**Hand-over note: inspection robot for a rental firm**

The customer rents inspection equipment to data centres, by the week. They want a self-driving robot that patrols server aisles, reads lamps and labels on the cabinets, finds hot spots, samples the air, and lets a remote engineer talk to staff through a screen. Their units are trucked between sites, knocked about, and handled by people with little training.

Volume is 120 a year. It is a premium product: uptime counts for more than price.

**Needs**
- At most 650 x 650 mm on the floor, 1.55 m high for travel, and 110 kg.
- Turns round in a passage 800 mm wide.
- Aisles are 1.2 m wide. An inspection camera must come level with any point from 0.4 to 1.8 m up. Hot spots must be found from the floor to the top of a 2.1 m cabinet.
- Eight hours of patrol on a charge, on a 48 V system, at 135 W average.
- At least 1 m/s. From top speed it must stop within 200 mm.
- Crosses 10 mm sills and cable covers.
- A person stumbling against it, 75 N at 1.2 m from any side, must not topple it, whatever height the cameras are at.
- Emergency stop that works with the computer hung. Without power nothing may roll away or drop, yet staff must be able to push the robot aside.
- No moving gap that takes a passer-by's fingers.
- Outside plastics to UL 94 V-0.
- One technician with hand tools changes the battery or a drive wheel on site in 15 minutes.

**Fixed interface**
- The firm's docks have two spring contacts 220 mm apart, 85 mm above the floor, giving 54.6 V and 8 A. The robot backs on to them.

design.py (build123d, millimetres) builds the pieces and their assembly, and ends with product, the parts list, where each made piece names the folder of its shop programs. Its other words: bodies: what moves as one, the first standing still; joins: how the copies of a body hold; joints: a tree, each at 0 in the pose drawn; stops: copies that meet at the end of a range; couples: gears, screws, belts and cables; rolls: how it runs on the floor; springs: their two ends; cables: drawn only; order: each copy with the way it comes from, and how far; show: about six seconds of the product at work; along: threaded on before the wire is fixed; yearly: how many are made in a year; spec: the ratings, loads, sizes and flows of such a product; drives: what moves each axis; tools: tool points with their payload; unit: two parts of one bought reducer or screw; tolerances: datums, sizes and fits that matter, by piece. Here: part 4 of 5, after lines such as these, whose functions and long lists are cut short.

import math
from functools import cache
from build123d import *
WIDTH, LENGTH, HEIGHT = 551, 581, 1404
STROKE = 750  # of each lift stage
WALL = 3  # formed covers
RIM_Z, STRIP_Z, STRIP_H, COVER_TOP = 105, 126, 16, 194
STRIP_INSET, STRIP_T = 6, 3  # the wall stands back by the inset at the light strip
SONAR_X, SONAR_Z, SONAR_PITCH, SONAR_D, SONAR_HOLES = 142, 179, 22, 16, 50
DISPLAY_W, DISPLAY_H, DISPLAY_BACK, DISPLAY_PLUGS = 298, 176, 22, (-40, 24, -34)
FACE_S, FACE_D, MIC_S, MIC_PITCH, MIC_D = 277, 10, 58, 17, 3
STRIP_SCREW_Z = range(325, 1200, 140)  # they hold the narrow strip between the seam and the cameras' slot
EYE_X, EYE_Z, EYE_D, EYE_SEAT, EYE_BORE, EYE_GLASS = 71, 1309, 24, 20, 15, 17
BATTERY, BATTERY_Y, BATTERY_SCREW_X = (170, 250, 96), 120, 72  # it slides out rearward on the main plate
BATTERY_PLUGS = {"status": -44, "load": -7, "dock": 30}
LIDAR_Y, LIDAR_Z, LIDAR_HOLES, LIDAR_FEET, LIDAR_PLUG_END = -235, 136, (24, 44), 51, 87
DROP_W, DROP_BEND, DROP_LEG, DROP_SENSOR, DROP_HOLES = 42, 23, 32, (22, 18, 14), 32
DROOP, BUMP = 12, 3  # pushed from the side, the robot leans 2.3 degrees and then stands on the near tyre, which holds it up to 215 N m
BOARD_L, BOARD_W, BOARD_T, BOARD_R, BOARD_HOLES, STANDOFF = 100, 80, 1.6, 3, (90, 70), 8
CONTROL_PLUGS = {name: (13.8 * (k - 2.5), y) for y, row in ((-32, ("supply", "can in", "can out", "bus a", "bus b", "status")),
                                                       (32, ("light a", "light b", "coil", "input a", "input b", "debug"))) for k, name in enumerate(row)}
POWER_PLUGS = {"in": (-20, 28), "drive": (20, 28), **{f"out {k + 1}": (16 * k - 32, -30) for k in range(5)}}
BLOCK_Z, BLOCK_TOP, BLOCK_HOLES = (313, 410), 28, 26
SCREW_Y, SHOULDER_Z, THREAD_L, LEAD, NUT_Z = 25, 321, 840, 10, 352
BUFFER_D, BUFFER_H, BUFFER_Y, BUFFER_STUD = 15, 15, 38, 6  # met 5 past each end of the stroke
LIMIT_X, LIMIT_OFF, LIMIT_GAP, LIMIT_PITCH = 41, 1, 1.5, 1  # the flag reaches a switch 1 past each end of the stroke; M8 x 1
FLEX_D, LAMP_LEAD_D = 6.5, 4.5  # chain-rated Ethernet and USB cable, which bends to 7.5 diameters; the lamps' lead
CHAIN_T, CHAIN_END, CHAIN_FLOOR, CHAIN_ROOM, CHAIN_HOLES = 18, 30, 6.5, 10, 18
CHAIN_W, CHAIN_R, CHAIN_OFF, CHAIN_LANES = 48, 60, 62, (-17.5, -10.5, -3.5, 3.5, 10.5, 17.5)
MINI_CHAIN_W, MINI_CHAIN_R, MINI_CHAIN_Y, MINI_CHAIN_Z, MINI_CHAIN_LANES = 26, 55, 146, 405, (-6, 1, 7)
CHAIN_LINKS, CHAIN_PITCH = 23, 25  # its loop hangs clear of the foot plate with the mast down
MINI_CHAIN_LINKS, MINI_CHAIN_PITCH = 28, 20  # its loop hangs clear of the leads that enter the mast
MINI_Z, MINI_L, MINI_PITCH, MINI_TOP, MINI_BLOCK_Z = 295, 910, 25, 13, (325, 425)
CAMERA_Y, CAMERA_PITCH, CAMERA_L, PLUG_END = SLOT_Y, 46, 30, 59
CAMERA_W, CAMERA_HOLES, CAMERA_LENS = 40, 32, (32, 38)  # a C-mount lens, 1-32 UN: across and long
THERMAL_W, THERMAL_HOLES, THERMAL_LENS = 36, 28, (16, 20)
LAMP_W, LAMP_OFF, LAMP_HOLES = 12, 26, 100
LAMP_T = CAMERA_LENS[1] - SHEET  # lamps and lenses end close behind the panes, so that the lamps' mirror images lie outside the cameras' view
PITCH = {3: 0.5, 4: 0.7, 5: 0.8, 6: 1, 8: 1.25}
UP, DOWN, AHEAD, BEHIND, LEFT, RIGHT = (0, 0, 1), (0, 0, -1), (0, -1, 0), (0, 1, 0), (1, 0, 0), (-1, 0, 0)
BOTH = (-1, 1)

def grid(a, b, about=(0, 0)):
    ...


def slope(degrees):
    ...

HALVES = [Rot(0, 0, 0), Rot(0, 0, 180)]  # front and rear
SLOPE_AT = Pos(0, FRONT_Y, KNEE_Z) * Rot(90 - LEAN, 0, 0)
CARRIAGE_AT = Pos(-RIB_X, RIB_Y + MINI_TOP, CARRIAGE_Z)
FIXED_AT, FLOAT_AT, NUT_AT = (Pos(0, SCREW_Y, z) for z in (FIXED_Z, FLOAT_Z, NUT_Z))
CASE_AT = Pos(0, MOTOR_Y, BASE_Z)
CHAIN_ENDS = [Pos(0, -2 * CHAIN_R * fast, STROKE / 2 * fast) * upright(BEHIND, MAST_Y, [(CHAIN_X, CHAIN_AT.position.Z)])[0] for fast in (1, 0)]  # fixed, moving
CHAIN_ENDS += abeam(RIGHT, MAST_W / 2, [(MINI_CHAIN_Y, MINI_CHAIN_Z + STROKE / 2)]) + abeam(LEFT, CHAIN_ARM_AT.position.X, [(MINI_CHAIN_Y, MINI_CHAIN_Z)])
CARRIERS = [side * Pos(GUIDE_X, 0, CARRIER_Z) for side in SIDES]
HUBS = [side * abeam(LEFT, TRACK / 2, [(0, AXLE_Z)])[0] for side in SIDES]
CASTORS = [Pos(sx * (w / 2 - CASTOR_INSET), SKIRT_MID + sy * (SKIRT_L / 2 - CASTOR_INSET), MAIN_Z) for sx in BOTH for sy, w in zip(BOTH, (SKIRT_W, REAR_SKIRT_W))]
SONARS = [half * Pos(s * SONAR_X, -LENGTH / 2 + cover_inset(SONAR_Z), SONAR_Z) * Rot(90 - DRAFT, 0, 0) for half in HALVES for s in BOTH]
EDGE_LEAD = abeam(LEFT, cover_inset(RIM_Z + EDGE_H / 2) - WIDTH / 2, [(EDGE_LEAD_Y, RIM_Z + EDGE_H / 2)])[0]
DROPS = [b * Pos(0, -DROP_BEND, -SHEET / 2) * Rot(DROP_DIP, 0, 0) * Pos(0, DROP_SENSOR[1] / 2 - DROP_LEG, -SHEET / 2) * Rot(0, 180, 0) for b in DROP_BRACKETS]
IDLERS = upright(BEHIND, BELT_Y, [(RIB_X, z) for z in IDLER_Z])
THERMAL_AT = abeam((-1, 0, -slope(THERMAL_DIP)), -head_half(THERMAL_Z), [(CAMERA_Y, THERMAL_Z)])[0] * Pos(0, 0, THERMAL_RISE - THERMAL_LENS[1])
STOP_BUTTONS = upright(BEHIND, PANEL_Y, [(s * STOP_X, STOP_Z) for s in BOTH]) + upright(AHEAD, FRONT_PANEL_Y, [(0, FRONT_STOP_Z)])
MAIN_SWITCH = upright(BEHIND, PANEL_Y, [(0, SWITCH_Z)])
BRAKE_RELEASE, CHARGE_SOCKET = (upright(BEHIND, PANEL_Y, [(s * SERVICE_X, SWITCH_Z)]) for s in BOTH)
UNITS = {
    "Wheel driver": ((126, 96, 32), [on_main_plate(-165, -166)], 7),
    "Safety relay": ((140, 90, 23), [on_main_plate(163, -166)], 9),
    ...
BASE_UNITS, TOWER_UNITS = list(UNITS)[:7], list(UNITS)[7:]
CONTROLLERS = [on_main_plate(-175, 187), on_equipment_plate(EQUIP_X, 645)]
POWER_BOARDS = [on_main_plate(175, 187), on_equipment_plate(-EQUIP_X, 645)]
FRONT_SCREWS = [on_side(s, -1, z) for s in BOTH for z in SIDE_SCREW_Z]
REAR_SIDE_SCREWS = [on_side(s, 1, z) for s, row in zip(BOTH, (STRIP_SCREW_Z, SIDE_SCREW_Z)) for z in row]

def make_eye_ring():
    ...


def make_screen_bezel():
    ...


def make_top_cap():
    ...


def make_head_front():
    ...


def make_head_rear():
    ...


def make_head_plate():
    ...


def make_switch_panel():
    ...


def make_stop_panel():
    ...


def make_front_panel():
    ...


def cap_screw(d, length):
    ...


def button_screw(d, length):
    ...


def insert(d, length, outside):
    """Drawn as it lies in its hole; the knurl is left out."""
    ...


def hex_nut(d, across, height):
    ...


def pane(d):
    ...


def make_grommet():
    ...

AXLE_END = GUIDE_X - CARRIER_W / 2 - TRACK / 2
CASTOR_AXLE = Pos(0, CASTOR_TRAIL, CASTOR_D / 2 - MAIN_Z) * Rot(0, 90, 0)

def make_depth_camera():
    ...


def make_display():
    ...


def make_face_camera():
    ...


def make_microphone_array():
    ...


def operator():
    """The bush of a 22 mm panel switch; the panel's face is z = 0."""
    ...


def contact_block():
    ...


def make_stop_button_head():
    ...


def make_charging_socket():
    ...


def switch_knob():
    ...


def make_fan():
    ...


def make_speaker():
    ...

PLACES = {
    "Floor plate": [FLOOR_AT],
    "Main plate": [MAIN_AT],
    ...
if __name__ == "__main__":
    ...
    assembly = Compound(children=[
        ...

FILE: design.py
        *[place * make_screen_bezel() for place in PLACES["Screen bezel"]],  # Screen bezel
        *[place * make_display() for place in PLACES["Display"]],  # Display

        *[place * cap_screw(4, 8) for place in PLACES["Display screw"]],  # Display screw
        *[place * make_face_camera() for place in PLACES["Face camera"]],  # Face camera
        *[place * make_microphone_array() for place in PLACES["Microphone array"]],  # Microphone array
        *[place * make_switch_panel() for place in PLACES["Switch panel"]],  # Switch panel
        *[place * make_stop_panel() for place in PLACES["Stop panel"]],  # Stop panel
        *[place * make_front_panel() for place in PLACES["Front panel"]],  # Front panel
        *[place * button_screw(5, 10) for place in PLACES["Panel screw"]],  # Panel screw
        *[place * operator() for place in PLACES["Stop button"]],  # Stop button
        *[place * contact_block() for place in PLACES["Stop button contacts"]],  # Stop button contacts
        *[place * make_stop_button_head() for place in PLACES["Stop button head"]],  # Stop button head
        *[place * operator() for place in PLACES["Main switch"]],  # Main switch
        *[place * switch_knob() for place in PLACES["Main switch knob"]],  # Main switch knob
        *[place * contact_block() for place in PLACES["Main switch contacts"]],  # Main switch contacts
        *[place * operator() for place in PLACES["Brake release"]],  # Brake release
        *[place * switch_knob() for place in PLACES["Brake release knob"]],  # Brake release knob
        *[place * contact_block() for place in PLACES["Brake release contacts"]],  # Brake release contacts
        *[place * make_charging_socket() for place in PLACES["Charging socket"]],  # Charging socket
        *[place * hex_nut(22, 27, 5) for place in PLACES["Panel nut"]],  # Panel nut
        *[place * make_fan() for place in PLACES["Fan"]],  # Fan
        *[place * button_screw(4, 35) for place in PLACES["Fan screw"]],  # Fan screw
        *[place * make_speaker() for place in PLACES["Speaker"]],  # Speaker
        *[place * button_screw(4, 16) for place in PLACES["Speaker screw"]],  # Speaker screw
        *[place * hex_nut(4, 7, 5) for place in PLACES["Vent nut"]],  # Vent nut
        *[place * make_top_cap() for place in PLACES["Top cap"]],  # Top cap
        *[place * button_screw(4, 10) for place in PLACES["Top cap screw"]],  # Top cap screw
        *[place * make_head_plate() for place in PLACES["Head plate"]],  # Head plate
        *[place * make_grommet() for place in PLACES["Grommet"]],  # Grommet
        *[place * cap_screw(3, 10) for place in PLACES["Head plate screw"]],  # Head plate screw
        *[place * make_head_front() for place in PLACES["Head front"]],  # Head front
        *[place * make_head_rear() for place in PLACES["Head rear"]],  # Head rear
        *[place * insert(3, 4, 4) for place in PLACES["Head insert"]],  # Head insert
        *[place * cap_screw(3, 6) for place in PLACES["Head screw"]],  # Head screw
        *[place * make_depth_camera() for place in PLACES["Depth camera"]],  # Depth camera
        *[place * cap_screw(3, 25) for place in PLACES["Depth camera screw"]],  # Depth camera screw
        *[place * make_eye_ring() for place in PLACES["Eye ring"]],  # Eye ring
        *[place * pane(EYE_GLASS) for place in PLACES["Eye window"]],  # Eye window
    ])


STEEL, ALUMINIUM, EXTRUDED, BENT = "mild steel S235", "aluminium 6061-T6", "aluminium 6063-T6", "aluminium 5052-H32"
COVER, ACETAL = "ABS V0", "acetal (POM)"
HUB = "brushless hub servo motor 170 mm, 48 V 200 W, 6 N m rated, 15 N m peak, Hall sensors, 4096-count encoder, spring-applied brake 8 N m and 7 W, polyurethane tyre"
CASTOR = "ball-race swivel castor with a 75 x 25 polyurethane wheel and a 77 x 67 plate, 75 kg"
LIDAR = "safety lidar scanner 270 degrees, 15 Hz, switched protective fields on two OSSD outputs, 24 V 4 W, Ethernet"
RAIL = "profile rail and carriage 15, standard, 930 long, two blocks, 11.4 kN"
MINI_RAIL = "profile rail and carriage miniature 12, standard, 910 long, two blocks, 2.84 kN"
SCREW = "ball screw and nut 16 x 10, thread 840 long, 10.8 kN"
THRUST = "angular contact ball bearing 7001, 12 x 28 x 8, sealed"
MOTOR = "closed-loop stepper motor NEMA 23, 1.9 N m, 48 V 2.8 A, with spring-applied brake 1 N m and 1000-line encoder"
IDLER = "toothed idler pulley HTD 5M, 20 teeth, 15 mm belt, on two ball bearings, bore 12"
STOP = "mushroom emergency stop button for a 22 mm hole, twist release, two NC contacts 24 V 3 A"
SWITCH = "rotary main switch for a 22 mm hole, two poles, 60 V 32 A DC"
RELEASE = "two-position selector switch for a 22 mm hole, one NO and two NC contacts 60 V 3 A"


def made(folder, material, finish, **more):
    return {"folder": folder, "material": material, "finish": finish, **more}


def bought(what, material=None, finish=None, grams=None, **more):
    return {k: v for k, v in {"bought": what, "material": material, "finish": finish, "grams": grams, **more}.items() if v}


def female(d, points, z0, z1):
    return [{"male": False, "d": d, "pitch": PITCH[d], "from": [x, y, z0], "to": [x, y, z1]} for x, y in points]


def male(d, z0, z1, pitch=None):
    return [{"male": True, "d": d, "pitch": pitch or PITCH[d], "from": [0, 0, z0], "to": [0, 0, z1]}]


SET_THREAD = [{"male": False, "d": 4, "pitch": 0.7, "from": [10, 0, -3.75], "to": [4, 0, -3.75]}]
PANEL_THREAD = [{"male": True, "d": 22, "pitch": 1.5, "from": [0, 0, -0.5], "to": [0, 0, -13]}]
SENSOR_THREADS = female(4, [(s * 22, 0) for s in BOTH], 0, 7)
CHAIN_THREADS = female(3, [(0, s * CHAIN_HOLES / 2) for s in BOTH], 0, CHAIN_FLOOR)


def every(*names):
    return [f"{name}-{k + 1}" for name in names for k in range(len(PLACES[name]))]


def some(name, *numbers):
    return [f"{name}-{k}" for k in numbers]


def run(name, first, last):
    return some(name, *range(first, last + 1))


def share(name, k, parts=2):
    """The k-th of equal shares of a piece's copies: one side's, or one half's."""
    count = len(PLACES[name]) // parts
    return run(name, (k - 1) * count + 1, k * count)


def put(copies, way=None, travel=30, **more):
    return {"put": [copies] if isinstance(copies, str) else copies, **({"from": list(way), "travel": travel} if way else {}), **more}


def group(name, steps, way, travel):
    return [{"group": name, "steps": steps}, put("@" + name, way, travel)]


def from_the_sides(name, copies, *moves):
    """Screws that are brought in from the nearer side of the tower."""
    side = {c: math.copysign(1, place.position.X) for c, place in zip(every(name), PLACES[name])}
    return [put([c for c in copies if side[c] == s], path=[*moves, [s * 220, 0, 0]]) for s in BOTH]


def with_chain_end(copy, k, way, travel, *more):
    end, off = every("Drag chain end", "Carriage chain end")[k - 1], Plane(CHAIN_ENDS[k - 1]).z_dir
    return group(f"chain end {k}", [put(copy), put(end, UP, 500), put(share("Chain end screw", k, 4), -off), *more], way, travel)


def paired(first, second, how):
    return [[a, b, how] for a, b in zip(first, second)]


def all_to(copies, base, how):
    return [[a, base, how] for a in copies]


def hinge(name, parent, body, at, axis, **more):
    return {"name": name, "type": "hinge", "on": parent, "moves": body, "at": list(at), "axis": list(axis), **more}


def slide(name, parent, body, at, low, high, axis=UP, **more):
    return {"name": name, "type": "slide", "on": parent, "moves": body, "at": list(at), "axis": list(axis), "range": [low, high], **more}


SIDE_NAMES = {1: "left", 2: "right"}
SCREEN_OUT = tuple(Plane(SLOPE_AT).z_dir)
SCREEN_IN = tuple(-Plane(SLOPE_AT).z_dir)
THERMAL_OUT = Plane(THERMAL_AT).z_dir

bodies = {"frame": ["Floor plate-1"]}
joints = [slide("lift", "frame", "mast", NUT_AT.position, 0, STROKE), slide("carriage", "mast", "carriage", CARRIAGE_AT.position, 0, STROKE),
          hinge("lift screw", "frame", "lift screw", FIXED_AT.position, UP), hinge("lift motor", "frame", "lift rotor", CASE_AT.position, UP)]
for k, side in SIDE_NAMES.items():
    bodies[f"{side} carrier"] = [f"{n}-{k}" for n in ("Wheel carrier", "Bush plate", "Axle clamp", "Hub stator", "Hub encoder", "Hub brake")] + [
        c for n in ("Guide bush", "Bush spacer", "Bush plate screw", "Axle screw", "Hub bearing inner") for c in share(n, k)] + share("Stop washer", k + 2, 4)
    bodies[f"{side} wheel"] = [f"Hub rotor-{k}", f"Tyre-{k}"] + share("Hub bearing outer", k)
    joints += [slide(f"{side} suspension", "frame", f"{side} carrier", CARRIERS[k - 1].position, -DROOP, BUMP),
               hinge(f"{side} wheel", f"{side} carrier", f"{side} wheel", HUBS[k - 1].position, LEFT)]
for k, place in enumerate(CASTORS, 1):
    bodies[f"castor fork {k}"], bodies[f"castor wheel {k}"] = [f"Castor fork-{k}"], [f"Castor wheel-{k}"]
    joints += [hinge(f"castor swivel {k}", "frame", f"castor fork {k}", place.position, UP),
               hinge(f"castor wheel {k}", f"castor fork {k}", f"castor wheel {k}", (place * CASTOR_AXLE).position, LEFT)]
bodies["mast"] = every("Mast", "Lift rail block", "Slider bar", "Slider screw", "Limit flag", "Flag screw", "Ball nut", "Nut block", "Ball nut screw", "Nut block screw", "Mast cover",
                       "Mast cover screw", "Carriage rail", "Carriage rail screw", "Carriage buffer", "Idler bearing",
                       "Idler screw", "Carriage belt", "Head plate", "Head plate screw", "Head front", "Head rear", "Head insert", "Head screw", "Depth camera",
                       "Depth camera screw", "Eye ring", "Eye window", "Idler pin", "Idler washer", "Edge trim", "Grommet", "Chain bracket",
                       "Thermal camera", "Thermal camera screw")
bodies["mast"] += ["Inspection camera-3", "Lens ring-2", "Lens window-2", "Window tape-2", "Guard window-2"] + some("Camera screw", 5, 6)
bodies["mast"] += share("Chain bracket screw, thread lock", 1) + ["Drag chain end-2", "Carriage chain end-1"] + run("Chain end screw", 3, 6)
bodies["carriage"] = every("Carriage", "Carriage rail block", "Carriage screw", "Chain arm", "Fill lamp", "Lamp screw") + some(
    "Inspection camera", 1, 2) + run("Camera screw", 1, 4) + ["Belt clamp-1"] + share("Clamp screw", 1)
bodies["carriage"] += share("Chain bracket screw, thread lock", 2) + ["Carriage chain end-2"] + share("Chain end screw", 4, 4)
bodies["lift screw"] = every("Ball screw", "Fixed bearing inner", "Bearing spacer", "Lock nut", "End bearing inner", "Screw clip", "Screw pulley") + ["Set screw-1"]
bodies["lift rotor"] = every("Lift motor rotor", "Motor pulley") + ["Set screw-2"]
for k, name in enumerate(("lower idler", "upper idler"), 1):
    bodies[name] = [f"Idler-{k}"]
    joints.append(hinge(name, "mast", name, IDLERS[k - 1].position, BEHIND))
for k, place in enumerate(STOP_BUTTONS, 1):
    bodies[f"stop button {k}"] = [f"Stop button head-{k}"]
    joints.append(slide(f"stop button {k}", "frame", f"stop button {k}", place.position, 0, 5, AHEAD if place.position.Y > 0 else BEHIND, holds_by=[f"Stop button-{k}", f"Stop button head-{k}"]))
for name, (place,) in (("Main switch", MAIN_SWITCH), ("Brake release", BRAKE_RELEASE)):
    bodies[f"{name.lower()} knob"] = [f"{name} knob-1"]
    joints.append(hinge(name.lower(), "frame", f"{name.lower()} knob", place.position, BEHIND, range=[0, 90], holds_by=[f"{name}-1", f"{name} knob-1"]))

joins = [j for k in (1, 2) for j in (
    all_to(share("Cover block", k) + [f"Light strip-{k}", f"Safety edge-{k}"], f"Base cover-{k}", "glue")
    + all_to(share("Dowel", k), ("Fixed block-1", "End block-1")[k - 1], "press"))]
joins += paired(every("Cover insert"), every("Cover block"), "press")
joins += paired(every("Stop sleeve"), every("Guide post"), "press") + all_to(every("Anchor dowel"), "Foot plate-1", "press")
joins += [["Filler band-1", "Base cover-2", "glue"]] + paired(every("Eye window"), every("Eye ring"), "glue")
joins += all_to(run("Shell boss", 1, 4) + ["Oval window-1", "Screen bezel-1"], "Front shell-1", "glue") + all_to(run("Shell boss", 5, 10), "Rear shell-1", "glue")
joins += all_to(every("Face camera", "Microphone array"), "Screen bezel-1", "glue")
joins += all_to(every("Head insert", "Eye ring"), "Head front-1", "glue")
joins += paired(every("Lens ring"), ["Oval window-1", "Head rear-1"], "glue") + paired(every("Lens window"), every("Lens ring"), "glue")
joins += paired(every("Window tape"), ["Camera recess-1", "Mast cover-1"], "glue") + paired(every("Guard window"), every("Window tape"), "glue")
joins += all_to(every("Cable bush"), "Foot plate-1", "glue")

# Screws that hold in metal alone get medium thread lock; none goes near ABS, PC or acrylic.
# The floor screws are tightened once the carriers run freely. A wheel pulls out sideways when its clamp is slackened through the floor plate.
# The harness is laid and plugged before the covers close; no lead ends on the rear shell. Its steps and its ties are left out
# The belt anchor is tightened last, once the lift has run its stroke and the belt has drawn it into line.
order = [put("Floor plate-1"), put(every("Lower post"), UP)]
for k in range(1, 5):
    order += group(f"guide {k}", [put(f"Guide post-{k}"), put(f"Stop sleeve-{k}", DOWN, 35)], UP, 30)
order.append(put(run("Stop washer", 1, 4), UP, 200))
for k in (1, 2):
    order += group(f"carrier {k}", [
        put(f"Wheel carrier-{k}"), put(share("Guide bush", k)[::2], UP, 100), put(share("Bush spacer", k), UP, 70), put(share("Guide bush", k)[1::2], UP, 40),
        put(f"Bush plate-{k}", UP), put(share("Bush plate screw", k), UP),
        put(f"Axle clamp-{k}", DOWN), put(share("Axle screw", k), DOWN)], UP, 200)
order.append(put(every("Floor screw"), DOWN))
order += group("main deck", [
    put("Main plate-1"), put(every("Upper post"), UP), put(every("Post screw"), DOWN),
    *[put([f"Castor {n}-{k}" for n in ("plate", "fork", "wheel")], DOWN) for k in range(1, 5)], put(every("Castor screw"), DOWN),
    put(every("Battery strap"), UP), put(every("Strap screw"), UP)], UP, 260)
order += [put(every("Main plate screw"), UP), put(every(*BASE_UNITS) + share("Standoff", 1), UP), put(every("Base unit screw, thread lock"), UP),
          put(["Controller board-1", "Power board-1"], UP), put(share("Board screw", 1), UP),
          *group("lidar", [put(every("Lidar", "Lidar hood")), put("Lidar bracket-1", DOWN), put(every("Lidar screw"), DOWN)], UP, 60),
          put(every("Lidar bracket screw"), UP), put(run("Stop washer", 5, 8), UP, 140), put(every("Suspension spring"), UP, 140),
          put(every("Spring seat"), UP, 130),
          *group("top plate", [put("Top plate-1"), put(every("Drop sensor bracket"), DOWN), put(every("Drop bracket screw"), DOWN),
                               put(every("Drop sensor"), DOWN), *[put(share("Drop sensor screw", k), Plane(DROPS[k - 1]).z_dir) for k in (1, 2)]], UP, 60),
          put(every("Top plate screw"), UP)]
for k, skirt, out in ((1, "Skirt-1", AHEAD), (2, "Rear skirt-1", BEHIND)):
    order += [put(skirt, out, 200), put(f"Skirt screw-{2 * k - 1}", RIGHT), put(f"Skirt screw-{2 * k}", LEFT), put(f"Skirt screw-{k + 4}", out)]
order += [*group("charging", [put("Charging block-1"), put(every("Charging contact"), BEHIND), put(every("Contact screw"), BEHIND),
                              put(every("Ring terminal"), AHEAD), put(every("Terminal screw"), AHEAD)], BEHIND, 60),
          put(every("Charging block screw"), UP), put("Deck-1", UP, 60), put(every("Deck screw"), UP)]
screw_unit = [
    put(every("Ball screw", "Ball nut")), put("Nut block-1", UP, 850), put(every("Ball nut screw"), DOWN, 25),
    *group("fixed end", [put("Fixed block-1"), put(share("Dowel", 1), AHEAD), put(["Fixed bearing inner-2", "Fixed bearing outer-2"], UP),
                         put(["Fixed bearing inner-1", "Fixed bearing outer-1"], UP), put("Bearing cap-1", UP), put(every("Bearing cap screw"), UP)], DOWN, 70),
    put("Bearing spacer-1", DOWN, 45), put("Lock nut-1", DOWN, 35), put("Screw pulley-1", DOWN), put("Set screw-1", Plane(PLACES["Set screw"][0]).z_dir),
    put(every("End bearing inner", "End bearing outer"), UP), put("Screw clip-1", RIGHT),
    *group("floating end", [put("End block-1"), put(share("Dowel", 2), AHEAD)], UP, 40)]
lift_module = [
    put("Backing plate-1"), put(every("Lift rail"), BEHIND), put(every("Rail screw"), BEHIND), put(every("Limit switch"), AHEAD, 40),
    put(every("Limit switch nut"), AHEAD), put(every("Lift rail block"), UP, 940), *group("screw unit", screw_unit, BEHIND, 60),
    put(every("Bearing block screw"), AHEAD)]
mast = [
    put("Mast-1"), put("Carriage rail-1", BEHIND), put(every("Carriage rail screw"), BEHIND), put(every("Carriage rail block"), UP, 940),
    put(every("Carriage buffer"), BEHIND)]
tower = [
    put("Foot plate-1"), put(every("Anchor dowel", "Short upright", "Tall upright"), UP), put(run("Upright screw", 1, 6), DOWN), put(share("Lift buffer", 1), UP),
    put(every("Slot nut", "Shell slot nut"), UP, 960), *group("lift module", lift_module, UP, 1000), put(every("Backing screw"), BEHIND),
    *group("lift motor", [put(every("Lift motor stator", "Lift motor rotor", "Lift brake", "Lift encoder")), put("Motor pulley-1", DOWN),
                          put("Set screw-2", LEFT), put("Motor case-1", DOWN, 40), put(every("Motor screw"), UP, 20)], AHEAD, 200),
    put("Transfer belt-1", in_place="wound"), put(every("Case screw"), UP, 40),
    *group("left slider", [put("Slider bar-2"), *with_chain_end("Chain bracket-1", 2, LEFT, 30), put(share("Chain bracket screw, thread lock", 1), LEFT),
                           put("Limit flag-1", RIGHT), put(every("Flag screw"), RIGHT)], BEHIND, 60),
    put("Slider bar-1", BEHIND), *group("mast", mast, BEHIND, 200), put(every("Slider screw", "Nut block screw"), BEHIND, 40),
    put("Carriage-1", BEHIND, 120), put(every("Carriage screw"), BEHIND), put(every("Fill lamp"), RIGHT), put(every("Lamp screw"), LEFT, 15),
    put(some("Inspection camera", 1, 2), path=[[CAMERA_LENS[1] + 3, 0, 0], [0, 100, 0]]), put(run("Camera screw", 1, 4), RIGHT, 50),
    *with_chain_end("Chain arm-1", 4, BEHIND, 100), put(share("Chain bracket screw, thread lock", 2), BEHIND, 100),
    put(every("Idler pin"), BEHIND, 60),
    *group("belt loop", [put(["Idler-1", "Idler bearing-1"]), put("Carriage belt-1", in_place="wound"),
                         put(["Idler-2", "Idler bearing-2"], DOWN, 60)], BEHIND, 60),
    put(every("Idler washer"), BEHIND), put(every("Idler screw"), BEHIND, 60),
    put("Belt clamp-1", path=[[8, 0, 0], [0, 80, 0]]), put(share("Clamp screw", 1), LEFT, 14),
    put("Anchor post-1", path=[[0, 0, 10], [0, 140, 0]]), put("Upright screw-7", DOWN), put(every("Cable bush"), UP),
    put("Belt anchor-1", BEHIND, 60), put("Anchor washer-1", UP), put("Anchor screw-1", UP),
    put("Belt clamp-2", path=[[-8, 0, 0], [0, 80, 0]]), put(share("Clamp screw", 2), RIGHT, 14),
    *with_chain_end("Mast cover-1", 3, BEHIND, 160, put("Window tape-2", RIGHT), put("Guard window-2", RIGHT), put("Edge trim-1", LEFT)),
    put(share("Mast cover screw", 1), RIGHT), put(share("Mast cover screw", 2), LEFT),
    *with_chain_end("Chain guard-1", 1, LEFT, 50), put(every("Guard screw"), LEFT),
    *group("equipment", [put("Equipment plate-1"), put(every(*TOWER_UNITS) + share("Standoff", 2), AHEAD), put(every("Tower unit screw"), AHEAD),
                         put(["Controller board-2", "Power board-2"], AHEAD), put(share("Board screw", 2), AHEAD)], UP, 800),
    put(every("Equipment screw"), AHEAD),
    *group("screen bracket", [put("Screen bracket-1"), put(every("Network camera", "Air sampler"), AHEAD), put(every("Sensor screw"), BEHIND),
                              put("Display-1", SCREEN_OUT, 50), put(every("Display screw"), SCREEN_IN)], UP, 600),
    put(run("Bracket screw", 1, 4), BEHIND), put("Seam rail-1", LEFT, 60), put("Seam rail-2", RIGHT, 60),
    *from_the_sides("Seam rail screw", share("Seam rail screw", 1), [0, 0, 20], [0, -40, 0]),
    *group("crown", [put("Crown plate-1"), put(share("Lift buffer", 2), DOWN)], UP, 60),
    put(every("Crown screw"), UP), *from_the_sides("Bracket screw", run("Bracket screw", 5, 6), [0, 0, -20], [0, -20, 0]),
    *from_the_sides("Seam rail screw", share("Seam rail screw", 2), [0, 0, -20], [0, -40, 0]),
    *group("recess", [put("Camera recess-1"), put("Window tape-1", RIGHT, 100), put("Guard window-1", RIGHT, 100)], RIGHT, 100),
    put(share("Recess screw", 1), UP), put(share("Recess screw", 2), DOWN)]
order += [*group("tower", tower, UP, 60), *from_the_sides("Tower bolt", run("Tower bolt", 1, 4), [0, 0, 30]),
          put(run("Tower bolt", 5, 6), path=[[0, 0, 30], [0, 60, 0]])]
order += group("switch panel", [
    put("Switch panel-1"), put("Charging socket-1", BEHIND, 60), put(every("Brake release", "Brake release knob"), BEHIND, 60),
    put(every("Main switch", "Main switch knob"), BEHIND, 60), put(run("Panel nut", 4, 6), AHEAD, 50),
    put(every("Main switch contacts", "Brake release contacts"), AHEAD)], BEHIND, 60)
order += group("stop panel", [
    put("Stop panel-1"), put(every("Fan", "Speaker"), AHEAD), put(every("Fan screw", "Speaker screw"), BEHIND, 40), put(every("Vent nut"), AHEAD, 40),
    *[put([f"Stop button-{k}", f"Stop button head-{k}"], BEHIND, 60) for k in (1, 2)], put(run("Panel nut", 1, 2), AHEAD, 50),
    put(run("Stop button contacts", 1, 2), AHEAD)], BEHIND, 60)
order += group("front panel", [
    put("Front panel-1"), put(["Stop button-3", "Stop button head-3"], AHEAD, 60), put("Panel nut-3", BEHIND, 50),
    put("Stop button contacts-3", BEHIND)], AHEAD, 60)
order += [put(share("Panel screw", 1), RIGHT), put(share("Panel screw", 2), LEFT)]
for k, out in ((1, LEFT), (2, RIGHT)):
    motor = [f"{n}-{k}" for n in ("Hub stator", "Hub encoder", "Hub brake", "Hub rotor", "Tyre")]
    order.append(put(motor + share("Hub bearing inner", k) + share("Hub bearing outer", k), out, 140))
order += [put("Battery-1", BEHIND, 300), put(every("Battery screw"), path=[[0, 0, 20], [0, 60, 0]])]
for k, out in ((1, AHEAD), (2, BEHIND)):
    order += group(f"base cover {k}", [
        put(f"Base cover-{k}"),
        *[step for c, i in zip(share("Cover block", k), share("Cover insert", k)) for step in group(c.lower(), [put(c), put(i, DOWN)], DOWN, 30)],
        put(share("Ultrasonic sensor", k), tuple(-Plane(SONARS[2 * k - 1]).z_dir)), put(share("Ultrasonic sensor screw", k), Plane(SONARS[2 * k - 1]).z_dir),
        put(f"Safety edge-{k}", UP, 100), put(f"Light strip-{k}", UP, 80),
        *[put("Filler band-1", UP)] * (out == BEHIND)], out, 320)
order.append(put(every("Cover screw"), DOWN, 15))
order += group("front shell", [  # six screws from outside free it again, and with it the tower's fuses and computer
    put("Front shell-1"), put(run("Shell boss", 1, 4), BEHIND), put("Oval window-1", BEHIND), put("Lens ring-1", AHEAD), put("Lens window-1", BEHIND),
    *group("bezel", [put("Screen bezel-1"), put(every("Face camera", "Microphone array"), SCREEN_IN)], SCREEN_OUT, 60)], AHEAD, 260)
order += [put(share("Front shell screw", k), Plane(FRONT_SCREWS[3 * k - 1]).z_dir) for k in (1, 2)]
order += group("rear shell", [put("Rear shell-1"), put(run("Shell boss", 5, 10), AHEAD)], BEHIND, 240)
order += [put(every("Rear side screw")[row], Plane(REAR_SIDE_SCREWS[row][0]).z_dir) for row in (slice(len(STRIP_SCREW_Z)), slice(len(STRIP_SCREW_Z), None))]
order += [put(every("Rear shell screw"), BEHIND), put("Top cap-1", UP), put(every("Top cap screw"), UP),
          *group("head plate", [put("Head plate-1"), put("Grommet-1", UP), put("Inspection camera-3", LEFT, 45), put(some("Camera screw", 5, 6), RIGHT, 50)], UP, 40),
          put(every("Head plate screw"), UP),
          *group("head front", [put("Head front-1"), put(every("Eye ring"), AHEAD), put(every("Head insert", "Eye window"), BEHIND),
                                put("Depth camera-1", BEHIND, 60), put(every("Depth camera screw"), BEHIND)], AHEAD, 70),
          put(some("Head screw", 1, 2), BEHIND, 120),
          *group("head rear", [put("Head rear-1"), put("Lens ring-2", RIGHT), put("Lens window-2", LEFT),
                               put("Thermal camera-1", path=[list(THERMAL_OUT * (-THERMAL_LENS[1] - 1)), [0, -80, 0]]),
                               put(every("Thermal camera screw"), THERMAL_OUT)], BEHIND, 100), put(some("Head screw", 3, 4), BEHIND)]


def plug(name, k, copy=1):
    """The k-th socket of one of the units."""
    (length, width, height), places, sockets = UNITS[name]
    return places[copy - 1] * Pos(((k - 0.5) / sockets - 0.5) * (length - 8), 9.5 - width / 2, height + 1)


def control(k, name):
    return CONTROLLERS[k - 1] * Pos(*CONTROL_PLUGS[name], STANDOFF + BOARD_T)


def power(k, name):
    return POWER_BOARDS[k - 1] * Pos(*POWER_PLUGS[name], STANDOFF + BOARD_T)


def outlet(name, k, at, way):
    """Where a lead leaves the k-th copy of a piece; at and way are in that piece's coordinates."""
    return PLACES[name][k - 1] * Plane(at, z_dir=way).location


def battery(name):
    return outlet("Battery", 1, (BATTERY_PLUGS[name], BATTERY[1] / 2 + 7, BATTERY[2] - 30), UP)


def display(s):
    x, y, z = DISPLAY_PLUGS
    return outlet("Display", 1, (x, s * y, z), RIGHT)


def terminal(name, k, u, v):
    """One of the four wire entries of a contact block; u and v are -1 or 1."""
    return outlet(f"{name} contacts", k, (7 * u, 15 * v, -35), (0, v, 0))


def in_chain(k, lane):
    """A lane on top of the k-th chain end: one of six in the first chain, one of three in the second."""
    across = Pos(CHAIN_LANES[lane - 1], 0) if k <= 2 else Pos(0, MINI_CHAIN_LANES[lane - 1])
    return across * CHAIN_ENDS[k - 1] * Pos(0, CHAIN_END / 2, CHAIN_FLOOR + CHAIN_ROOM / 2)


def camera_plug(name, k):
    return outlet(name, k, (0, 0, -PLUG_END), DOWN)


def cable(d, colour, *legs):
    """Each leg is a body, a start, lanes and an end. A lane such as z170 goes to that coordinate, z alone to the end's, and x50,y aslant."""
    through, r = [], 3 * d + 1
    for body, start, lanes, end in legs:
        if through:  # down through a drag chain, and up out of it
            below = Vector(DOWN) * (CHAIN_END + 1)
            through += [[through[-1][0], list(Vector(through[-1][1]) + below), list(DOWN)], [body, list(start.position + below), list(UP)]]
        corners = [start.position]
        for lane in lanes.split():
            corner = list(corners[-1])
            for word in lane.split(","):
                axis = "xyz".index(word[0])
                corner[axis] = float(word[1:] or tuple(end.position)[axis])
            corners.append(Vector(corner))
        ways = [(b - a).normalized() for a, b in zip(corners, corners[1:])]
        points = [(corner + way * s * r * slope(last.get_angle(following) / 2), way)
                  for corner, last, following in zip(corners[1:], ways, ways[1:]) for way, s in ((last, -1), (following, 1))]
        through += [[body, list(at), list(way)] for at, way in [(corners[0], ways[0]), *points, (corners[-1], ways[-1])]]
    return {"d": d, "finish": f"{colour} rubber", "through": through}


def fixed(d, colour, start, lanes, end):
    return cable(d, colour, ("frame", start, lanes, end))


def to_wheel(k, lanes):
    lead = fixed(6, "orange", plug("Wheel driver", 7 - k), lanes, outlet("Hub stator", k, (0, 0, AXLE_END), DOWN))
    for point in lead["through"][-3:]:
        point[0] = f"{SIDE_NAMES[k]} carrier"
    return lead


def drag_chain(k, first, second):
    """The run between a chain's ends; its links are left out."""
    start, end = ((place * Pos(0, -CHAIN_END / 2 - 1, CHAIN_T / 2)).position for place in CHAIN_ENDS[2 * k - 2:2 * k])
    return {"d": CHAIN_T - 2, "finish": "black plastic", "through": [[first, list(start), list(DOWN)], [second, list(end), list(UP)]]}


# Electrics. The cables are twin or multicore: each carries its return, and ends in keyed plugs.
# On the controllers each pin-out has its own plug. JST XH: supply 2, inputs 3 and lights 4 poles. JST PH: fan 2, CAN 3 and RS-485 4 poles.
# Battery rail, 48 V (54.6 on charge), 25 A: battery (BMS, 30 A fuse) - main switch - power board 1, in 2 x 4 mm2.
# A patrol draws 135 W: 87 for the 24 and 12 V rails with their converters, 14 for the wheel brakes, 15 for rolling, 11 for the lift and
#   its brake, 8 for the drivers. Eight hours take 1080 of the battery's 1344 Wh, and leave a fifth to reach the dock.
# Charging, 54.6 V, 8 A: the dock's contacts or the charging socket - charge relay - the battery's own charge port. The charger itself pulls
#   the relay in, so a flat or switched-off robot charges; diodes keep contacts and socket dead. The BMS reports charge and current on CAN.
# Drive rail, 48 V, 25 A fuse: power board 1 - two contactors in series - inrush limiter - wheel driver (two hub motors, 8 A rated and
#   20 A peak in the phases, with Hall sensors, encoder and brake in the same cable) and stepper driver (lift motor 5 A peak, its encoder,
#   and its brake 0.15 A).
# Stop circuit, 24 V. The safety relay has four inputs of two channels: the stop buttons and the brake release in series; the lidar's OSSDs;
#   and the front and the rear safety edge. Any of them opens it, without the computer. It feeds the lidar, and picks its protective field
#   by the wheels' speeds, which the wheel driver passes on from the encoders: 600 ahead at 1 m/s, 150 up to 0.3 m/s. It drives one contactor
#   coil for each channel. Their mirror contacts come back in the same leads, and a welded one bars the reset. The relay's instant contact
#   tells controller 1, which ramps the drives down at 2.4 m/s2: 208 mm from 1 m/s, the wheel driver's limit. After 0.6 s the contactors drop, and all three brakes
#   fall in. The computer stays on. The robot goes on 2 s after the field is clear; after a button or an edge, only when the screen is touched.
# In curves the robot keeps to 1 m/s2 sideways. With the mast up, and in reverse, which is only on to the dock and over floor that it has
#   just crossed, it keeps to 0.3 m/s and ramps at 1.2 m/s2.
# Brake release, 48 V, 2 A fuse: power board 1 - selector - the wheel driver's release input. It frees both wheels for pushing by hand.
# 24 V rail, 6 A, from the regulator (10 A fuse on power board 1), with a fuse on each output: safety relay with the lidar; controller 1 with
#   the light strips and drop sensors; and the tower. Controller 1's 5 V, 1 A rail and RS-485 reach the inertial unit and the four ultrasonic
#   sensors. CAN joins it to the battery, the wheel driver, controller 2 and the computer.
# Tower, 24 V: power board 2 - converter, and controller 2 (3 A fuse) with the fans, fill lamps, limit switches, and on RS-485 the stepper
#   driver and the air sampler. The mast comes down its last 60 mm at 10 mm/s.
# 12 V rail, 8 A, from the converter: computer, network switch, router and display. The switch feeds five cameras over Ethernet (PoE)
#   and reads the lidar; the computer's USB (5 V) serves the screen's touch panel, the depth camera, face camera and microphones, and its
#   amplifier the speaker.
cables = [
    fixed(8, "red", battery("load"), "z222 y z", terminal("Main switch", 1, 1, -1)),
    fixed(8, "red", terminal("Main switch", 1, -1, -1), "z222 y130 x y z", power(1, "in")),
    fixed(7, "red", power(1, "drive"), "z165 y180,z210 y135 x y z", plug("Drive contactor", 1)),
    fixed(7, "red", plug("Drive contactor", 3), "z180 x z", plug("Drive contactor", 3, 2)),
    fixed(7, "red", plug("Drive contactor", 1, 2), "z180 x z", plug("Inrush limiter", 3)),
    fixed(7, "red", plug("Inrush limiter", 1), "z190 x y z", plug("Wheel driver", 1)),
    fixed(6, "red", plug("Inrush limiter", 2), "z220 y-15 x y-65 z270 y-105 z y", plug("Stepper driver", 1)),
    to_wheel(1, "z160 y-95 x120 y z x"),
    to_wheel(2, "z160 y-85 z x-95 y x"),
    fixed(6, "red", power(1, "out 4"), "z170 x95 y-85 x y z", plug("Regulator", 5)),
    fixed(6, "red", plug("Regulator", 3), "z160 x-30 y-20 z200 y-65 x z280 y-105 z y", power(2, "in")),
    fixed(4, "red", outlet("Ring terminal", 1, (10, 0, 12), UP), "y215 z220 x-70 y x z", plug("Charge relay", 1)),
    fixed(4, "black", outlet("Ring terminal", 2, (10, 0, 12), UP), "y240 z155 x y z", plug("Charge relay", 2)),
    fixed(5, "red", outlet("Charging socket", 1, (0, -11, -35), AHEAD), "z235 y x z", plug("Charge relay", 3)),
    fixed(5, "red", plug("Charge relay", 4), "z200 x172,y165 y x z", battery("dock")),
    fixed(4, "purple", battery("status"), "z210 y x z", control(1, "can in")),
    fixed(3, "red", power(1, "out 2"), "z130 x95 z215 x y z", terminal("Brake release", 1, -1, -1)),
    fixed(3, "black", terminal("Brake release", 1, 1, -1), "z245 y-125 z150 x y z", plug("Wheel driver", 4)),
    fixed(3, "red", plug("Regulator", 2), "z165 y-135 x y z", plug("Safety relay", 2)),
    fixed(4, "yellow", plug("Safety relay", 8), "z170 y-100 x110 z210 y x z", terminal("Stop button", 3, -1, -1)),
    fixed(4, "yellow", terminal("Stop button", 3, 1, -1), "z242 x110 y155 x57 y z285 x105 z1095 x z", terminal("Stop button", 2, 1, -1)),
    fixed(4, "yellow", terminal("Stop button", 2, 1, 1), "z1185 x z", terminal("Stop button", 1, -1, 1)),
    fixed(4, "yellow", terminal("Stop button", 1, -1, -1), "z1095 x-105 z365 x z", terminal("Brake release", 1, 1, 1)),
    fixed(3, "yellow", plug("Safety relay", 4), "z180 y x z", plug("Drive contactor", 2)),
    fixed(3, "yellow", plug("Safety relay", 3), "z145 y-180 x y-155 z180 y z", plug("Drive contactor", 2, 2)),
    fixed(3, "grey", plug("Safety relay", 5), "z140 y-170 z168 x-110 y x z", control(1, "status")),
    fixed(3, "grey", plug("Wheel driver", 7), "z172 y-180 x y z", plug("Safety relay", 6)),
    fixed(3, "yellow", plug("Safety relay", 7), "z176 y x-250 z x", EDGE_LEAD),
    fixed(3, "yellow", plug("Safety relay", 9), "z183 x208,y-150 y x250 z x", HALVES[1] * EDGE_LEAD),
    fixed(3, "red", plug("Regulator", 4), "z150 x-95 y115 x y z", control(1, "supply")),
    fixed(5, "yellow", plug("Safety relay", 1), "z y-130 x y", outlet("Lidar", 1, (10, LIDAR_PLUG_END, 16), BEHIND)),
    fixed(5, "blue", outlet("Lidar", 1, (-10, LIDAR_PLUG_END, 16), BEHIND), "y-120 z225 y-75 x-70 z275 y-135 x35 z x y", plug("Network switch", 1)),
    fixed(4, "purple", control(1, "can out"), "z167 x-139,y125 y x z", plug("Wheel driver", 2)),
    fixed(4, "purple", plug("Wheel driver", 3), "z155 y-175 z185 x70 y-70 z400 x110 z x y", control(2, "can in")),
    fixed(4, "purple", control(2, "can out"), "y-150 x110 z x y", plug("Computer", 8)),
    fixed(3, "grey", control(1, "bus a"), "z155 x-140,y120 y-250 x-175 z x y", outlet("Ultrasonic sensor", 1, (-10, 0, -WALL - 14), DOWN)),
    fixed(3, "grey", outlet("Ultrasonic sensor", 1, (10, 0, -WALL - 14), DOWN), "y-195 x35 y-250 x y", outlet("Ultrasonic sensor", 2, (-10, 0, -WALL - 14), DOWN)),
    fixed(3, "grey", control(1, "bus b"), "z135 y x z", plug("Inertial unit", 2)),
    fixed(3, "grey", plug("Inertial unit", 1), "z x y", outlet("Ultrasonic sensor", 4, (10, 0, -WALL - 14), DOWN)),
    fixed(3, "grey", outlet("Ultrasonic sensor", 4, (-10, 0, -WALL - 14), DOWN), "y250 z145 x z y", outlet("Ultrasonic sensor", 3, (10, 0, -WALL - 14), DOWN)),
    fixed(3, "grey", control(1, "input a"), "z x-128 y-195 x y", outlet("Drop sensor", 1, (0, DROP_SENSOR[1] / 2, 10), BEHIND)),
    fixed(3, "grey", control(1, "input b"), "z130 x-120 z y-195 x y", outlet("Drop sensor", 2, (0, DROP_SENSOR[1] / 2, 10), BEHIND)),
    fixed(3, "white", control(1, "light a"), "z155 y195 x-125 y-270 z x y", outlet("Light strip", 1, (0, STRIP_INSET - LENGTH / 2, STRIP_H / 2), BEHIND)),
    fixed(3, "white", control(1, "light b"), "z y270 x y", outlet("Light strip", 2, (0, STRIP_INSET - LENGTH / 2, STRIP_H / 2), BEHIND)),
    fixed(5, "red", power(2, "out 4"), "y-105 z520 x15 z x y", plug("Converter", 1)),
    fixed(3, "red", power(2, "out 1"), "y-100 z585 x z y", control(2, "supply")),
    fixed(4, "red", plug("Converter", 2), "y-125 z x y", plug("Computer", 1)),
    fixed(4, "red", plug("Converter", 3), "y-110 x45 z x y", plug("Network switch", 2)),
    fixed(4, "red", plug("Converter", 4), "y-115 z y", plug("Router", 1)),
    fixed(4, "red", plug("Converter", 5), "y-100 x-85 z1000 y,z1040 z x", display(1)),
    fixed(6, "orange", plug("Stepper driver", 2), "y-125 z x y", outlet("Lift motor stator", 1, (0, -34, 66), AHEAD)),
    fixed(4, "grey", plug("Stepper driver", 3), "y-100 x z y", outlet("Lift encoder", 1, (0, -28, 120), AHEAD)),
    fixed(3, "black", plug("Stepper driver", 4), "y-105 x55 z y x", outlet("Lift brake", 1, (27, 0, 94), LEFT)),
    fixed(3, "grey", control(2, "bus b"), "y-105 x55 z x y", plug("Stepper driver", 5)),
    fixed(3, "grey", control(2, "bus a"), "y z x", outlet("Air sampler", 1, (28, 0, 16), LEFT)),
    fixed(3, "grey", control(2, "input a"), "y-90 x-8 z440 x z y", outlet("Limit switch", 1, (0, 0, -30), DOWN)),
    fixed(3, "grey", control(2, "input b"), "y-85 z715 x90 y-50 z x y", outlet("Limit switch", 2, (0, 0, -30), DOWN)),
    fixed(3, "black", control(2, "light b"), "y-78 x-10 z705 x-100 y-56 z1010 x150 z1198 y x-106 z x", outlet("Fan", 1, (40, 30, -4), LEFT)),
    fixed(3, "black", control(2, "coil"), "y-78 x-5 z710 x-96 y-56 z1006 x154 z1194 y x106 z x", outlet("Fan", 2, (-40, 30, -4), RIGHT)),
    fixed(4, "blue", plug("Network switch", 9), "y-120 x z y", plug("Computer", 7)),
    fixed(4, "blue", plug("Network switch", 4), "y-105 z x y", plug("Router", 2)),
    fixed(4, "blue", plug("Network switch", 3), "y-120 z800 y z x", outlet("Network camera", 1, (28, 0, 13), LEFT)),
    fixed(4, "black", plug("Computer", 2), "y-115 z y-80 x-75 y x", display(-1)),
    fixed(4, "black", plug("Computer", 3), "y-120 z1010 y-70 x-90 y,z x", display(0)),
    fixed(3, "black", plug("Computer", 4), "y-115 z995 y-45 x-85 z y x", outlet("Face camera", 1, (-15, 0, -3), RIGHT)),

    fixed(3, "black", plug("Computer", 5), "y-150 z955 x70 y z x", outlet("Microphone array", 1, (3 * MIC_PITCH + 4, 0, -6), LEFT)),
    fixed(3, "black", plug("Computer", 6), "y-115 z1000 y-64 x146 z1202 y212 x45 y z x", outlet("Speaker", 1, (-22, 0, -26), RIGHT)),
    cable(LAMP_LEAD_D, "white", ("frame", control(2, "light a"), "y-100 z700 x z775 y z", in_chain(1, 1)),
          ("mast", in_chain(2, 1), "z400 y144 z304 x83 x62,y165 z820 x,y z", in_chain(3, 3)),
          ("carriage", in_chain(4, 3), "z455 x,y z", outlet("Fill lamp", 2, (0, LAMP_HOLES / 2 + 12, LAMP_T / 2), BEHIND))),
    cable(FLEX_D, "blue", ("frame", plug("Network switch", 5), "y-101 x y z", in_chain(1, 2)),
          ("mast", in_chain(2, 2), "z400 y137 z304 x80 x52,y165 z828 x,y z", in_chain(3, 2)),
          ("carriage", in_chain(4, 2), "z462 x36,y z x", camera_plug("Inspection camera", 1))),
    cable(FLEX_D, "blue", ("frame", plug("Network switch", 6), "y-101 x y z", in_chain(1, 3)),
          ("mast", in_chain(2, 3), "z400 y130 z304 x77 x42,y165 z836 x,y z", in_chain(3, 1)),
          ("carriage", in_chain(4, 1), "z462 x23,y z x", camera_plug("Inspection camera", 2))),
    cable(FLEX_D, "blue", ("frame", plug("Network switch", 7), "y-101 x y z", in_chain(1, 4)),
          ("mast", in_chain(2, 4), "z400 y144 z295 x53 x32,y165 z1180 x75,y139 z1368 x0,y,z1380 x,z", camera_plug("Thermal camera", 1))),
    cable(FLEX_D, "blue", ("frame", plug("Network switch", 8), "y-101 x y z", in_chain(1, 5)),
          ("mast", in_chain(2, 5), "z400 y137 z295 x50 x22,y165 z1188 x66,y140 z x20,y x", camera_plug("Inspection camera", 3))),
    cable(FLEX_D, "black", ("frame", plug("Computer", 9), "y-125 x y z", in_chain(1, 6)),
          ("mast", in_chain(2, 6), "z400 y130 z295 x47 x12,y165 z1196 x68,y128 z x,y105 y", outlet("Depth camera", 1, (20, 0, -21), DOWN))),
    cable(3, "white", ("carriage", outlet("Fill lamp", 2, (0, -LAMP_HOLES / 2 - 12, LAMP_T / 2), AHEAD), "z300 y z", outlet("Fill lamp", 1, (0, -LAMP_HOLES / 2 - 12, LAMP_T / 2), AHEAD))),
    drag_chain(1, "frame", "mast"), drag_chain(2, "mast", "carriage")]

product = {
    "name": "Data centre inspection robot",
    "yearly": 120,
    "pieces": {
        "Floor plate": made("floor_plate", STEEL, "black paint"),
        "Main plate": made("main_plate", STEEL, "black paint"),
        "Top plate": made("top_plate", STEEL, "black paint"),
        "Lower post": made("lower_post", ALUMINIUM, "aluminium"),
        "Upper post": made("upper_post", ALUMINIUM, "aluminium"),
        "Guide post": made("guide_post", "hardened shaft steel", "ground steel"),
        "Stop sleeve": made("stop_sleeve", ACETAL, "white plastic"),
        "Stop washer": made("stop_washer", "rubber NBR", "black rubber"),
        "Suspension spring": made("suspension_spring", "spring steel", "zinc steel"),
        "Spring seat": made("spring_seat", ACETAL, "white plastic"),
        "Wheel carrier": made("wheel_carrier", ALUMINIUM, "aluminium"),
        "Axle clamp": made("axle_clamp", STEEL, "zinc steel"),
        "Guide bush": bought("linear ball bush 12 x 21 x 30, standard, 410 N", "bearing steel", "ground steel", 42),
        "Bush spacer": made("bush_spacer", ACETAL, "white plastic"),
        "Bush plate": made("bush_plate", STEEL, "zinc steel"),
        "Bush plate screw": bought("ISO4762 M4x12"),
        "Axle screw": bought("ISO4762 M5x16"),
        "Hub stator": bought(HUB, "laminated steel", "grey steel", 1500),
        "Hub encoder": bought(HUB, "FR4", "green plastic", 20),
        "Hub brake": bought(HUB, "mild steel", "zinc steel", 350),
        "Hub bearing inner": bought(HUB, "bearing steel", "ground steel", 16),
        "Hub bearing outer": bought(HUB, "bearing steel", "ground steel", 24),
        "Hub rotor": bought(HUB, "die-cast aluminium", "black paint", 1050),
        "Tyre": bought(HUB, "rubber", "dark grey rubber", 380),
        "Castor plate": bought(CASTOR, "mild steel", "zinc steel", 153),
        "Castor fork": bought(CASTOR, "mild steel", "zinc steel", 194),
        "Castor wheel": bought(CASTOR, "rubber", "grey rubber", 87),
        "Castor screw": bought("ISO7380 M6x8"),
        "Floor screw": bought("ISO7380 M6x16"),
        "Main plate screw": bought("ISO10642 M6x16"),
        "Post screw": bought("ISO10642 M6x16"),
        "Top plate screw": bought("ISO7380 M6x16"),
        "Battery": bought("lithium-ion battery pack 48 V 28 Ah, 25 A, with BMS protection, CAN gauge, separate charge port, thermistor and 30 A fuse", "ABS", "#2463b4 plastic", 7500),
        "Battery screw": bought("ISO4762 M5x8"),
        "Battery strap": made("battery_strap", STEEL, "zinc steel"),
        "Strap screw": bought("ISO4762 M5x8"),
        "Lidar bracket": made("lidar_bracket", STEEL, "zinc steel"),
        "Lidar": bought(LIDAR, "die-cast aluminium", "#3d7fc1 paint", 200, threads=female(3, grid(*LIDAR_HOLES), 0, 5)),
        "Lidar hood": bought(LIDAR, "PC", "black plastic", 50),
        "Lidar screw": bought("ISO4762 M3x6"),
        "Lidar bracket screw": bought("ISO4762 M4x8"),
        "Drop sensor": bought("infrared time-of-flight drop sensor, a flat fan of 70 degrees in 32 zones, range 0.1 to 1.5 m, 100 Hz, switching output, 24 V 0.5 W", "ABS", "black plastic", 10),
        "Drop sensor screw": bought("ISO4762 M3x6"),
        "Drop sensor bracket": made("drop_sensor_bracket", STEEL, "zinc steel"),
        "Drop bracket screw": bought("ISO4762 M4x8"),
        "Charging block": made("charging_block", "PC V0", "black plastic"),
        "Charging contact": made("charging_contact", "copper", "nickel"),
        "Contact screw": bought("ISO10642 M3x10"),
        "Ring terminal": bought("insulated ring terminal M3, 2.5 mm2", "copper", "tin", 2),
        "Terminal screw": bought("ISO4762 M3x4"),
        "Charging block screw": bought("ISO4762 M5x16"),
        "Wheel driver": bought("two-channel hub servo driver 48 V, 10 A rated and 20 A peak a channel, with brake outputs, brake release input and encoder outputs, CAN", "aluminium", "black paint", 420),
        "Safety relay": bought("two-channel safety relay 24 V 3 W, with inputs for stop buttons, OSSDs and two safety edges, speed monitor, contactor feedback, instant contacts and contacts delayed by 0.6 s", "PA6", "yellow plastic", 280),
        "Drive contactor": bought("DC contactor 60 V 50 A with mirror contact, coil 24 V 2 W with suppressor", "PA6", "black plastic", 190),
        "Inrush limiter": bought("inrush current limiter 48 V 40 A, precharge resistor with bypass", "aluminium", "black paint", 110),
        "Regulator": bought("DC-DC converter 36 to 60 V in, 24 V 150 W out, four fused outputs", "aluminium", "aluminium", 260),
        "Charge relay": bought("DC charge relay 60 V 30 A with two diode-blocked, fused inputs, coil 55 V 1 W fed by the charger", "PA6", "black plastic", 60),
        "Inertial unit": bought("inertial measurement unit, nine axes, 5 V 0.3 W, RS-485", "aluminium", "orange paint", 40),
        "Stepper driver": bought("closed-loop stepper driver 48 V, 5 A peak, with brake output, RS-485", "aluminium", "black paint", 280),
        "Converter": bought("DC-DC converter 24 V to 12 V, 100 W", "aluminium", "aluminium", 300),
        "Network switch": bought("gigabit Ethernet switch with PoE, 8 ports, 12 V 4 W", "mild steel", "dark grey paint", 240),
        "Router": bought("dual-band Wi-Fi router with antennas in its lid, 12 V 4 W", "ABS", "grey plastic", 160),
        "Computer": bought("embedded computer, 4 CPU and 256 GPU cores, 12 V 15 W", "aluminium", "black paint", 750),
        "Base unit screw, thread lock": bought("ISO4762 M4x8"),
        "Tower unit screw": bought("ISO4762 M4x8"),
        "Standoff": bought("hexagon standoff M3 x 8, male-female, brass", "brass", "brass", 1.5, threads=male(3, 0, -5) + female(3, [(0, 0)], STANDOFF, STANDOFF - 6)),
        "Controller board": made("controller_board", "FR4", "green plastic"),
        "Power board": made("power_board", "FR4", "green plastic"),
        "Board screw": bought("ISO4762 M3x6"),
        "Skirt": made("skirt", COVER, "#1d2638 plastic"),
        "Rear skirt": made("rear_skirt", COVER, "#1d2638 plastic"),
        "Skirt screw": bought("ISO7380 M4x12", finish="blackened steel"),
        "Base cover": made("base_cover", COVER, "#28334a paint"),
        "Cover block": made("cover_block", "ABS", "black plastic"),
        "Cover insert": bought("brass heat-set insert M4 x 8, 6.3 over the knurl, for a 5.6 hole", "brass", "brass", 1, threads=female(4, [(0, 0)], 0, -8)),
        "Cover screw": bought("ISO7380 M4x12"),
        "Light strip": bought("RGB LED light strip in an opal PVC diffuser, 16 x 3, 24 V 3 W, cut to length", "PVC", "#d9efff plastic", 70),
        "Safety edge": bought("self-adhesive safety edge 19 x 6, four-wire contact strip that switches at 1.5 mm and 25 N, cut to length", "rubber", "#28334a rubber", 95),
        "Filler band": made("filler_band", COVER, "#1d2638 plastic"),
        "Ultrasonic sensor": bought("ultrasonic sensor 10 to 800 mm, two transducers, 5 V 0.1 W, RS-485", "ABS", "#8d97a8 plastic", 18, threads=female(3, [(s * SONAR_HOLES / 2, 0) for s in BOTH], -WALL, -WALL - 7)),
        "Ultrasonic sensor screw": bought("ISO7380 M3x8"),
        "Deck": made("deck", COVER, "#28334a paint"),
        "Deck screw": bought("ISO7380 M4x8"),
        "Foot plate": made("foot_plate", ALUMINIUM, "aluminium"),
        "Short upright": made("short_upright", EXTRUDED, "aluminium"),
        "Tall upright": made("tall_upright", EXTRUDED, "aluminium"),
        "Anchor post": made("anchor_post", EXTRUDED, "aluminium"),
        "Anchor dowel": bought("ISO2338 8x16"),
        "Upright screw": bought("ISO7380 M8x25"),
        "Crown plate": made("crown_plate", ALUMINIUM, "aluminium"),
        "Crown screw": bought("ISO10642 M8x25"),
        "Tower bolt": bought("ISO4762 M6x14"),
        "Cable bush": made("cable_bush", "ABS", "black plastic"),
        "Seam rail": made("seam_rail", BENT, "aluminium"),
        "Seam rail screw": bought("ISO7380 M5x10"),
        "Slot nut": bought("T-slot nut for 30 mm profile, slot 8, M5, with spring ball", "mild steel", "zinc steel", 6, threads=female(5, [(0, 0)], -0.7, -6.2)),
        "Shell slot nut": bought("T-slot nut for 30 mm profile, slot 8, M4, with spring ball", "mild steel", "zinc steel", 6, threads=female(4, [(0, 0)], -0.7, -6.2)),
        "Backing plate": made("backing_plate", ALUMINIUM, "aluminium"),
        "Backing screw": bought("ISO4762 M5x16"),
        "Lift rail": bought(RAIL, "bearing steel", "ground steel", 1350),
        "Lift rail block": bought(RAIL, "bearing steel", "grey steel", 180, threads=female(4, grid(BLOCK_HOLES, BLOCK_HOLES), BLOCK_TOP, BLOCK_TOP - 5)),
        "Rail screw": bought("ISO4762 M4x16"),
        "Limit switch": bought("inductive limit switch M8 x 1, flush, 2 mm range, 24 V", "brass", "nickel", 15, threads=male(8, 0, -30, LIMIT_PITCH)),
        "Limit switch nut": bought("ISO4035 M8x1"),
        "Fixed block": made("fixed_block", ALUMINIUM, "aluminium"),
        "End block": made("end_block", ALUMINIUM, "aluminium"),
        "Dowel": bought("ISO2338 5x16"),
        "Bearing block screw": bought("ISO4762 M6x20"),
        "Fixed bearing inner": bought(THRUST, "bearing steel", "ground steel", 7),
        "Fixed bearing outer": bought(THRUST, "bearing steel", "ground steel", 15),
        "Bearing cap": made("bearing_cap", STEEL, "zinc steel"),
        "Bearing cap screw": bought("ISO4762 M4x12"),
        "Bearing spacer": made("bearing_spacer", "stainless steel 303", "stainless steel"),
        "Lock nut": bought("bearing lock nut M12 x 1, self-locking", "mild steel", "blackened steel", 11, threads=[{"male": False, "d": 12, "pitch": 1, "from": [0, 0, 0], "to": [0, 0, 7]}]),
        "End bearing inner": bought("BEARING 6000"),
        "End bearing outer": bought("BEARING 6000"),
        "Screw clip": bought("DIN6799 9"),
        "Ball screw": bought(SCREW, "bearing steel", "bright steel", 1270, threads=[{"male": True, "d": 16, "pitch": LEAD, "from": [0, 0, 0], "to": [0, 0, THREAD_L]}, {"male": True, "d": 12, "pitch": 1, "from": [0, 0, -36], "to": [0, 0, -20]}]),
        "Ball nut": bought(SCREW, "bearing steel", "grey steel", 241, threads=[{"male": False, "d": 16, "pitch": LEAD, "from": [0, 0, -10], "to": [0, 0, 47]}]),
        "Nut block": made("nut_block", ALUMINIUM, "aluminium"),
        "Ball nut screw": bought("ISO4762 M5x20"),
        "Screw pulley": bought("flanged timing pulley HTD 3M with set screw, 30 teeth, 9 mm belt, bore 10", "aluminium", "aluminium", 25, threads=SET_THREAD),
        "Motor pulley": bought("timing pulley HTD 3M with one flange and set screw, 30 teeth, 9 mm belt, bore 8", "aluminium", "aluminium", 25, threads=SET_THREAD),
        "Set screw": bought("ISO4026 M4x6"),
        "Transfer belt": bought("timing belt HTD 3M, 3 mm pitch, 9 wide, endless, 255 long", "rubber", "black rubber", 6, flexible=True),
        "Motor case": made("motor_case", ALUMINIUM, "aluminium"),
        "Case screw": bought("ISO4762 M5x35"),
        "Lift motor stator": bought(MOTOR, "laminated steel", "black paint", 720),
        "Lift motor rotor": bought(MOTOR, "steel", "ground steel", 380),
        "Lift brake": bought(MOTOR, "mild steel", "zinc steel", 350),
        "Lift encoder": bought(MOTOR, "PA6", "black plastic", 35),
        "Motor screw": bought("ISO4762 M4x12"),
        "Lift buffer": bought("rubber buffer 15 x 15, one stud M4 x 6", "rubber", "black rubber", 6, threads=male(4, 0, -BUFFER_STUD)),
        "Slider bar": made("slider_bar", ALUMINIUM, "aluminium"),
        "Limit flag": made("limit_flag", STEEL, "zinc steel"),
        "Flag screw": bought("ISO4762 M3x6"),
        "Mast": made("mast", EXTRUDED, "white paint"),
        "Slider screw": bought("ISO4762 M4x30"),
        "Nut block screw": bought("ISO4762 M5x16"),
        "Mast cover": made("mast_cover", BENT, "white paint"),
        "Window tape": bought("double-sided acrylic foam tape, 1 mm, black, cut to length", "foam", "black rubber", 14),
        "Guard window": made("guard_window", "PC V0", "clear"),
        "Camera recess": made("camera_recess", BENT, "black paint"),
        "Recess screw": bought("ISO7380 M4x8", finish="blackened steel"),
        "Edge trim": bought("rubber edge trim for 1.5 mm sheet, cut to length", "rubber", "black rubber", 3, flexible=True),
        "Mast cover screw": bought("ISO7380 M3x6"),
        "Chain bracket": made("chain_bracket", STEEL, "zinc steel"),
        "Chain arm": made("chain_arm", STEEL, "zinc steel"),
        "Chain bracket screw, thread lock": bought("ISO4762 M3x6"),
        "Drag chain end": bought(f"drag chain 48 x 18, inside 42 x 10, bend radius 60: half of {CHAIN_LINKS} links at {CHAIN_PITCH} pitch, with an end connector", "PA6", "black plastic", 110, threads=CHAIN_THREADS),
        "Carriage chain end": bought(f"drag chain 26 x 18, inside 20 x 10, bend radius 55: half of {MINI_CHAIN_LINKS} links at {MINI_CHAIN_PITCH} pitch, with an end connector", "PA6", "black plastic", 70, threads=CHAIN_THREADS),
        "Chain end screw": bought("ISO7380 M3x8"),
        "Chain guard": made("chain_guard", BENT, "aluminium"),
        "Guard screw": bought("ISO10642 M4x10"),
        "Carriage rail": bought(MINI_RAIL, "bearing steel", "ground steel", 590),
        "Carriage rail block": bought(MINI_RAIL, "bearing steel", "grey steel", 34, threads=female(3, grid(20, 15), MINI_TOP, MINI_TOP - 3.5)),
        "Carriage rail screw": bought("ISO4762 M3x10"),
        "Carriage buffer": bought("rubber buffer 10 x 10, one stud M4 x 6", "rubber", "black rubber", 3, threads=male(4, 0, -BUFFER_STUD)),
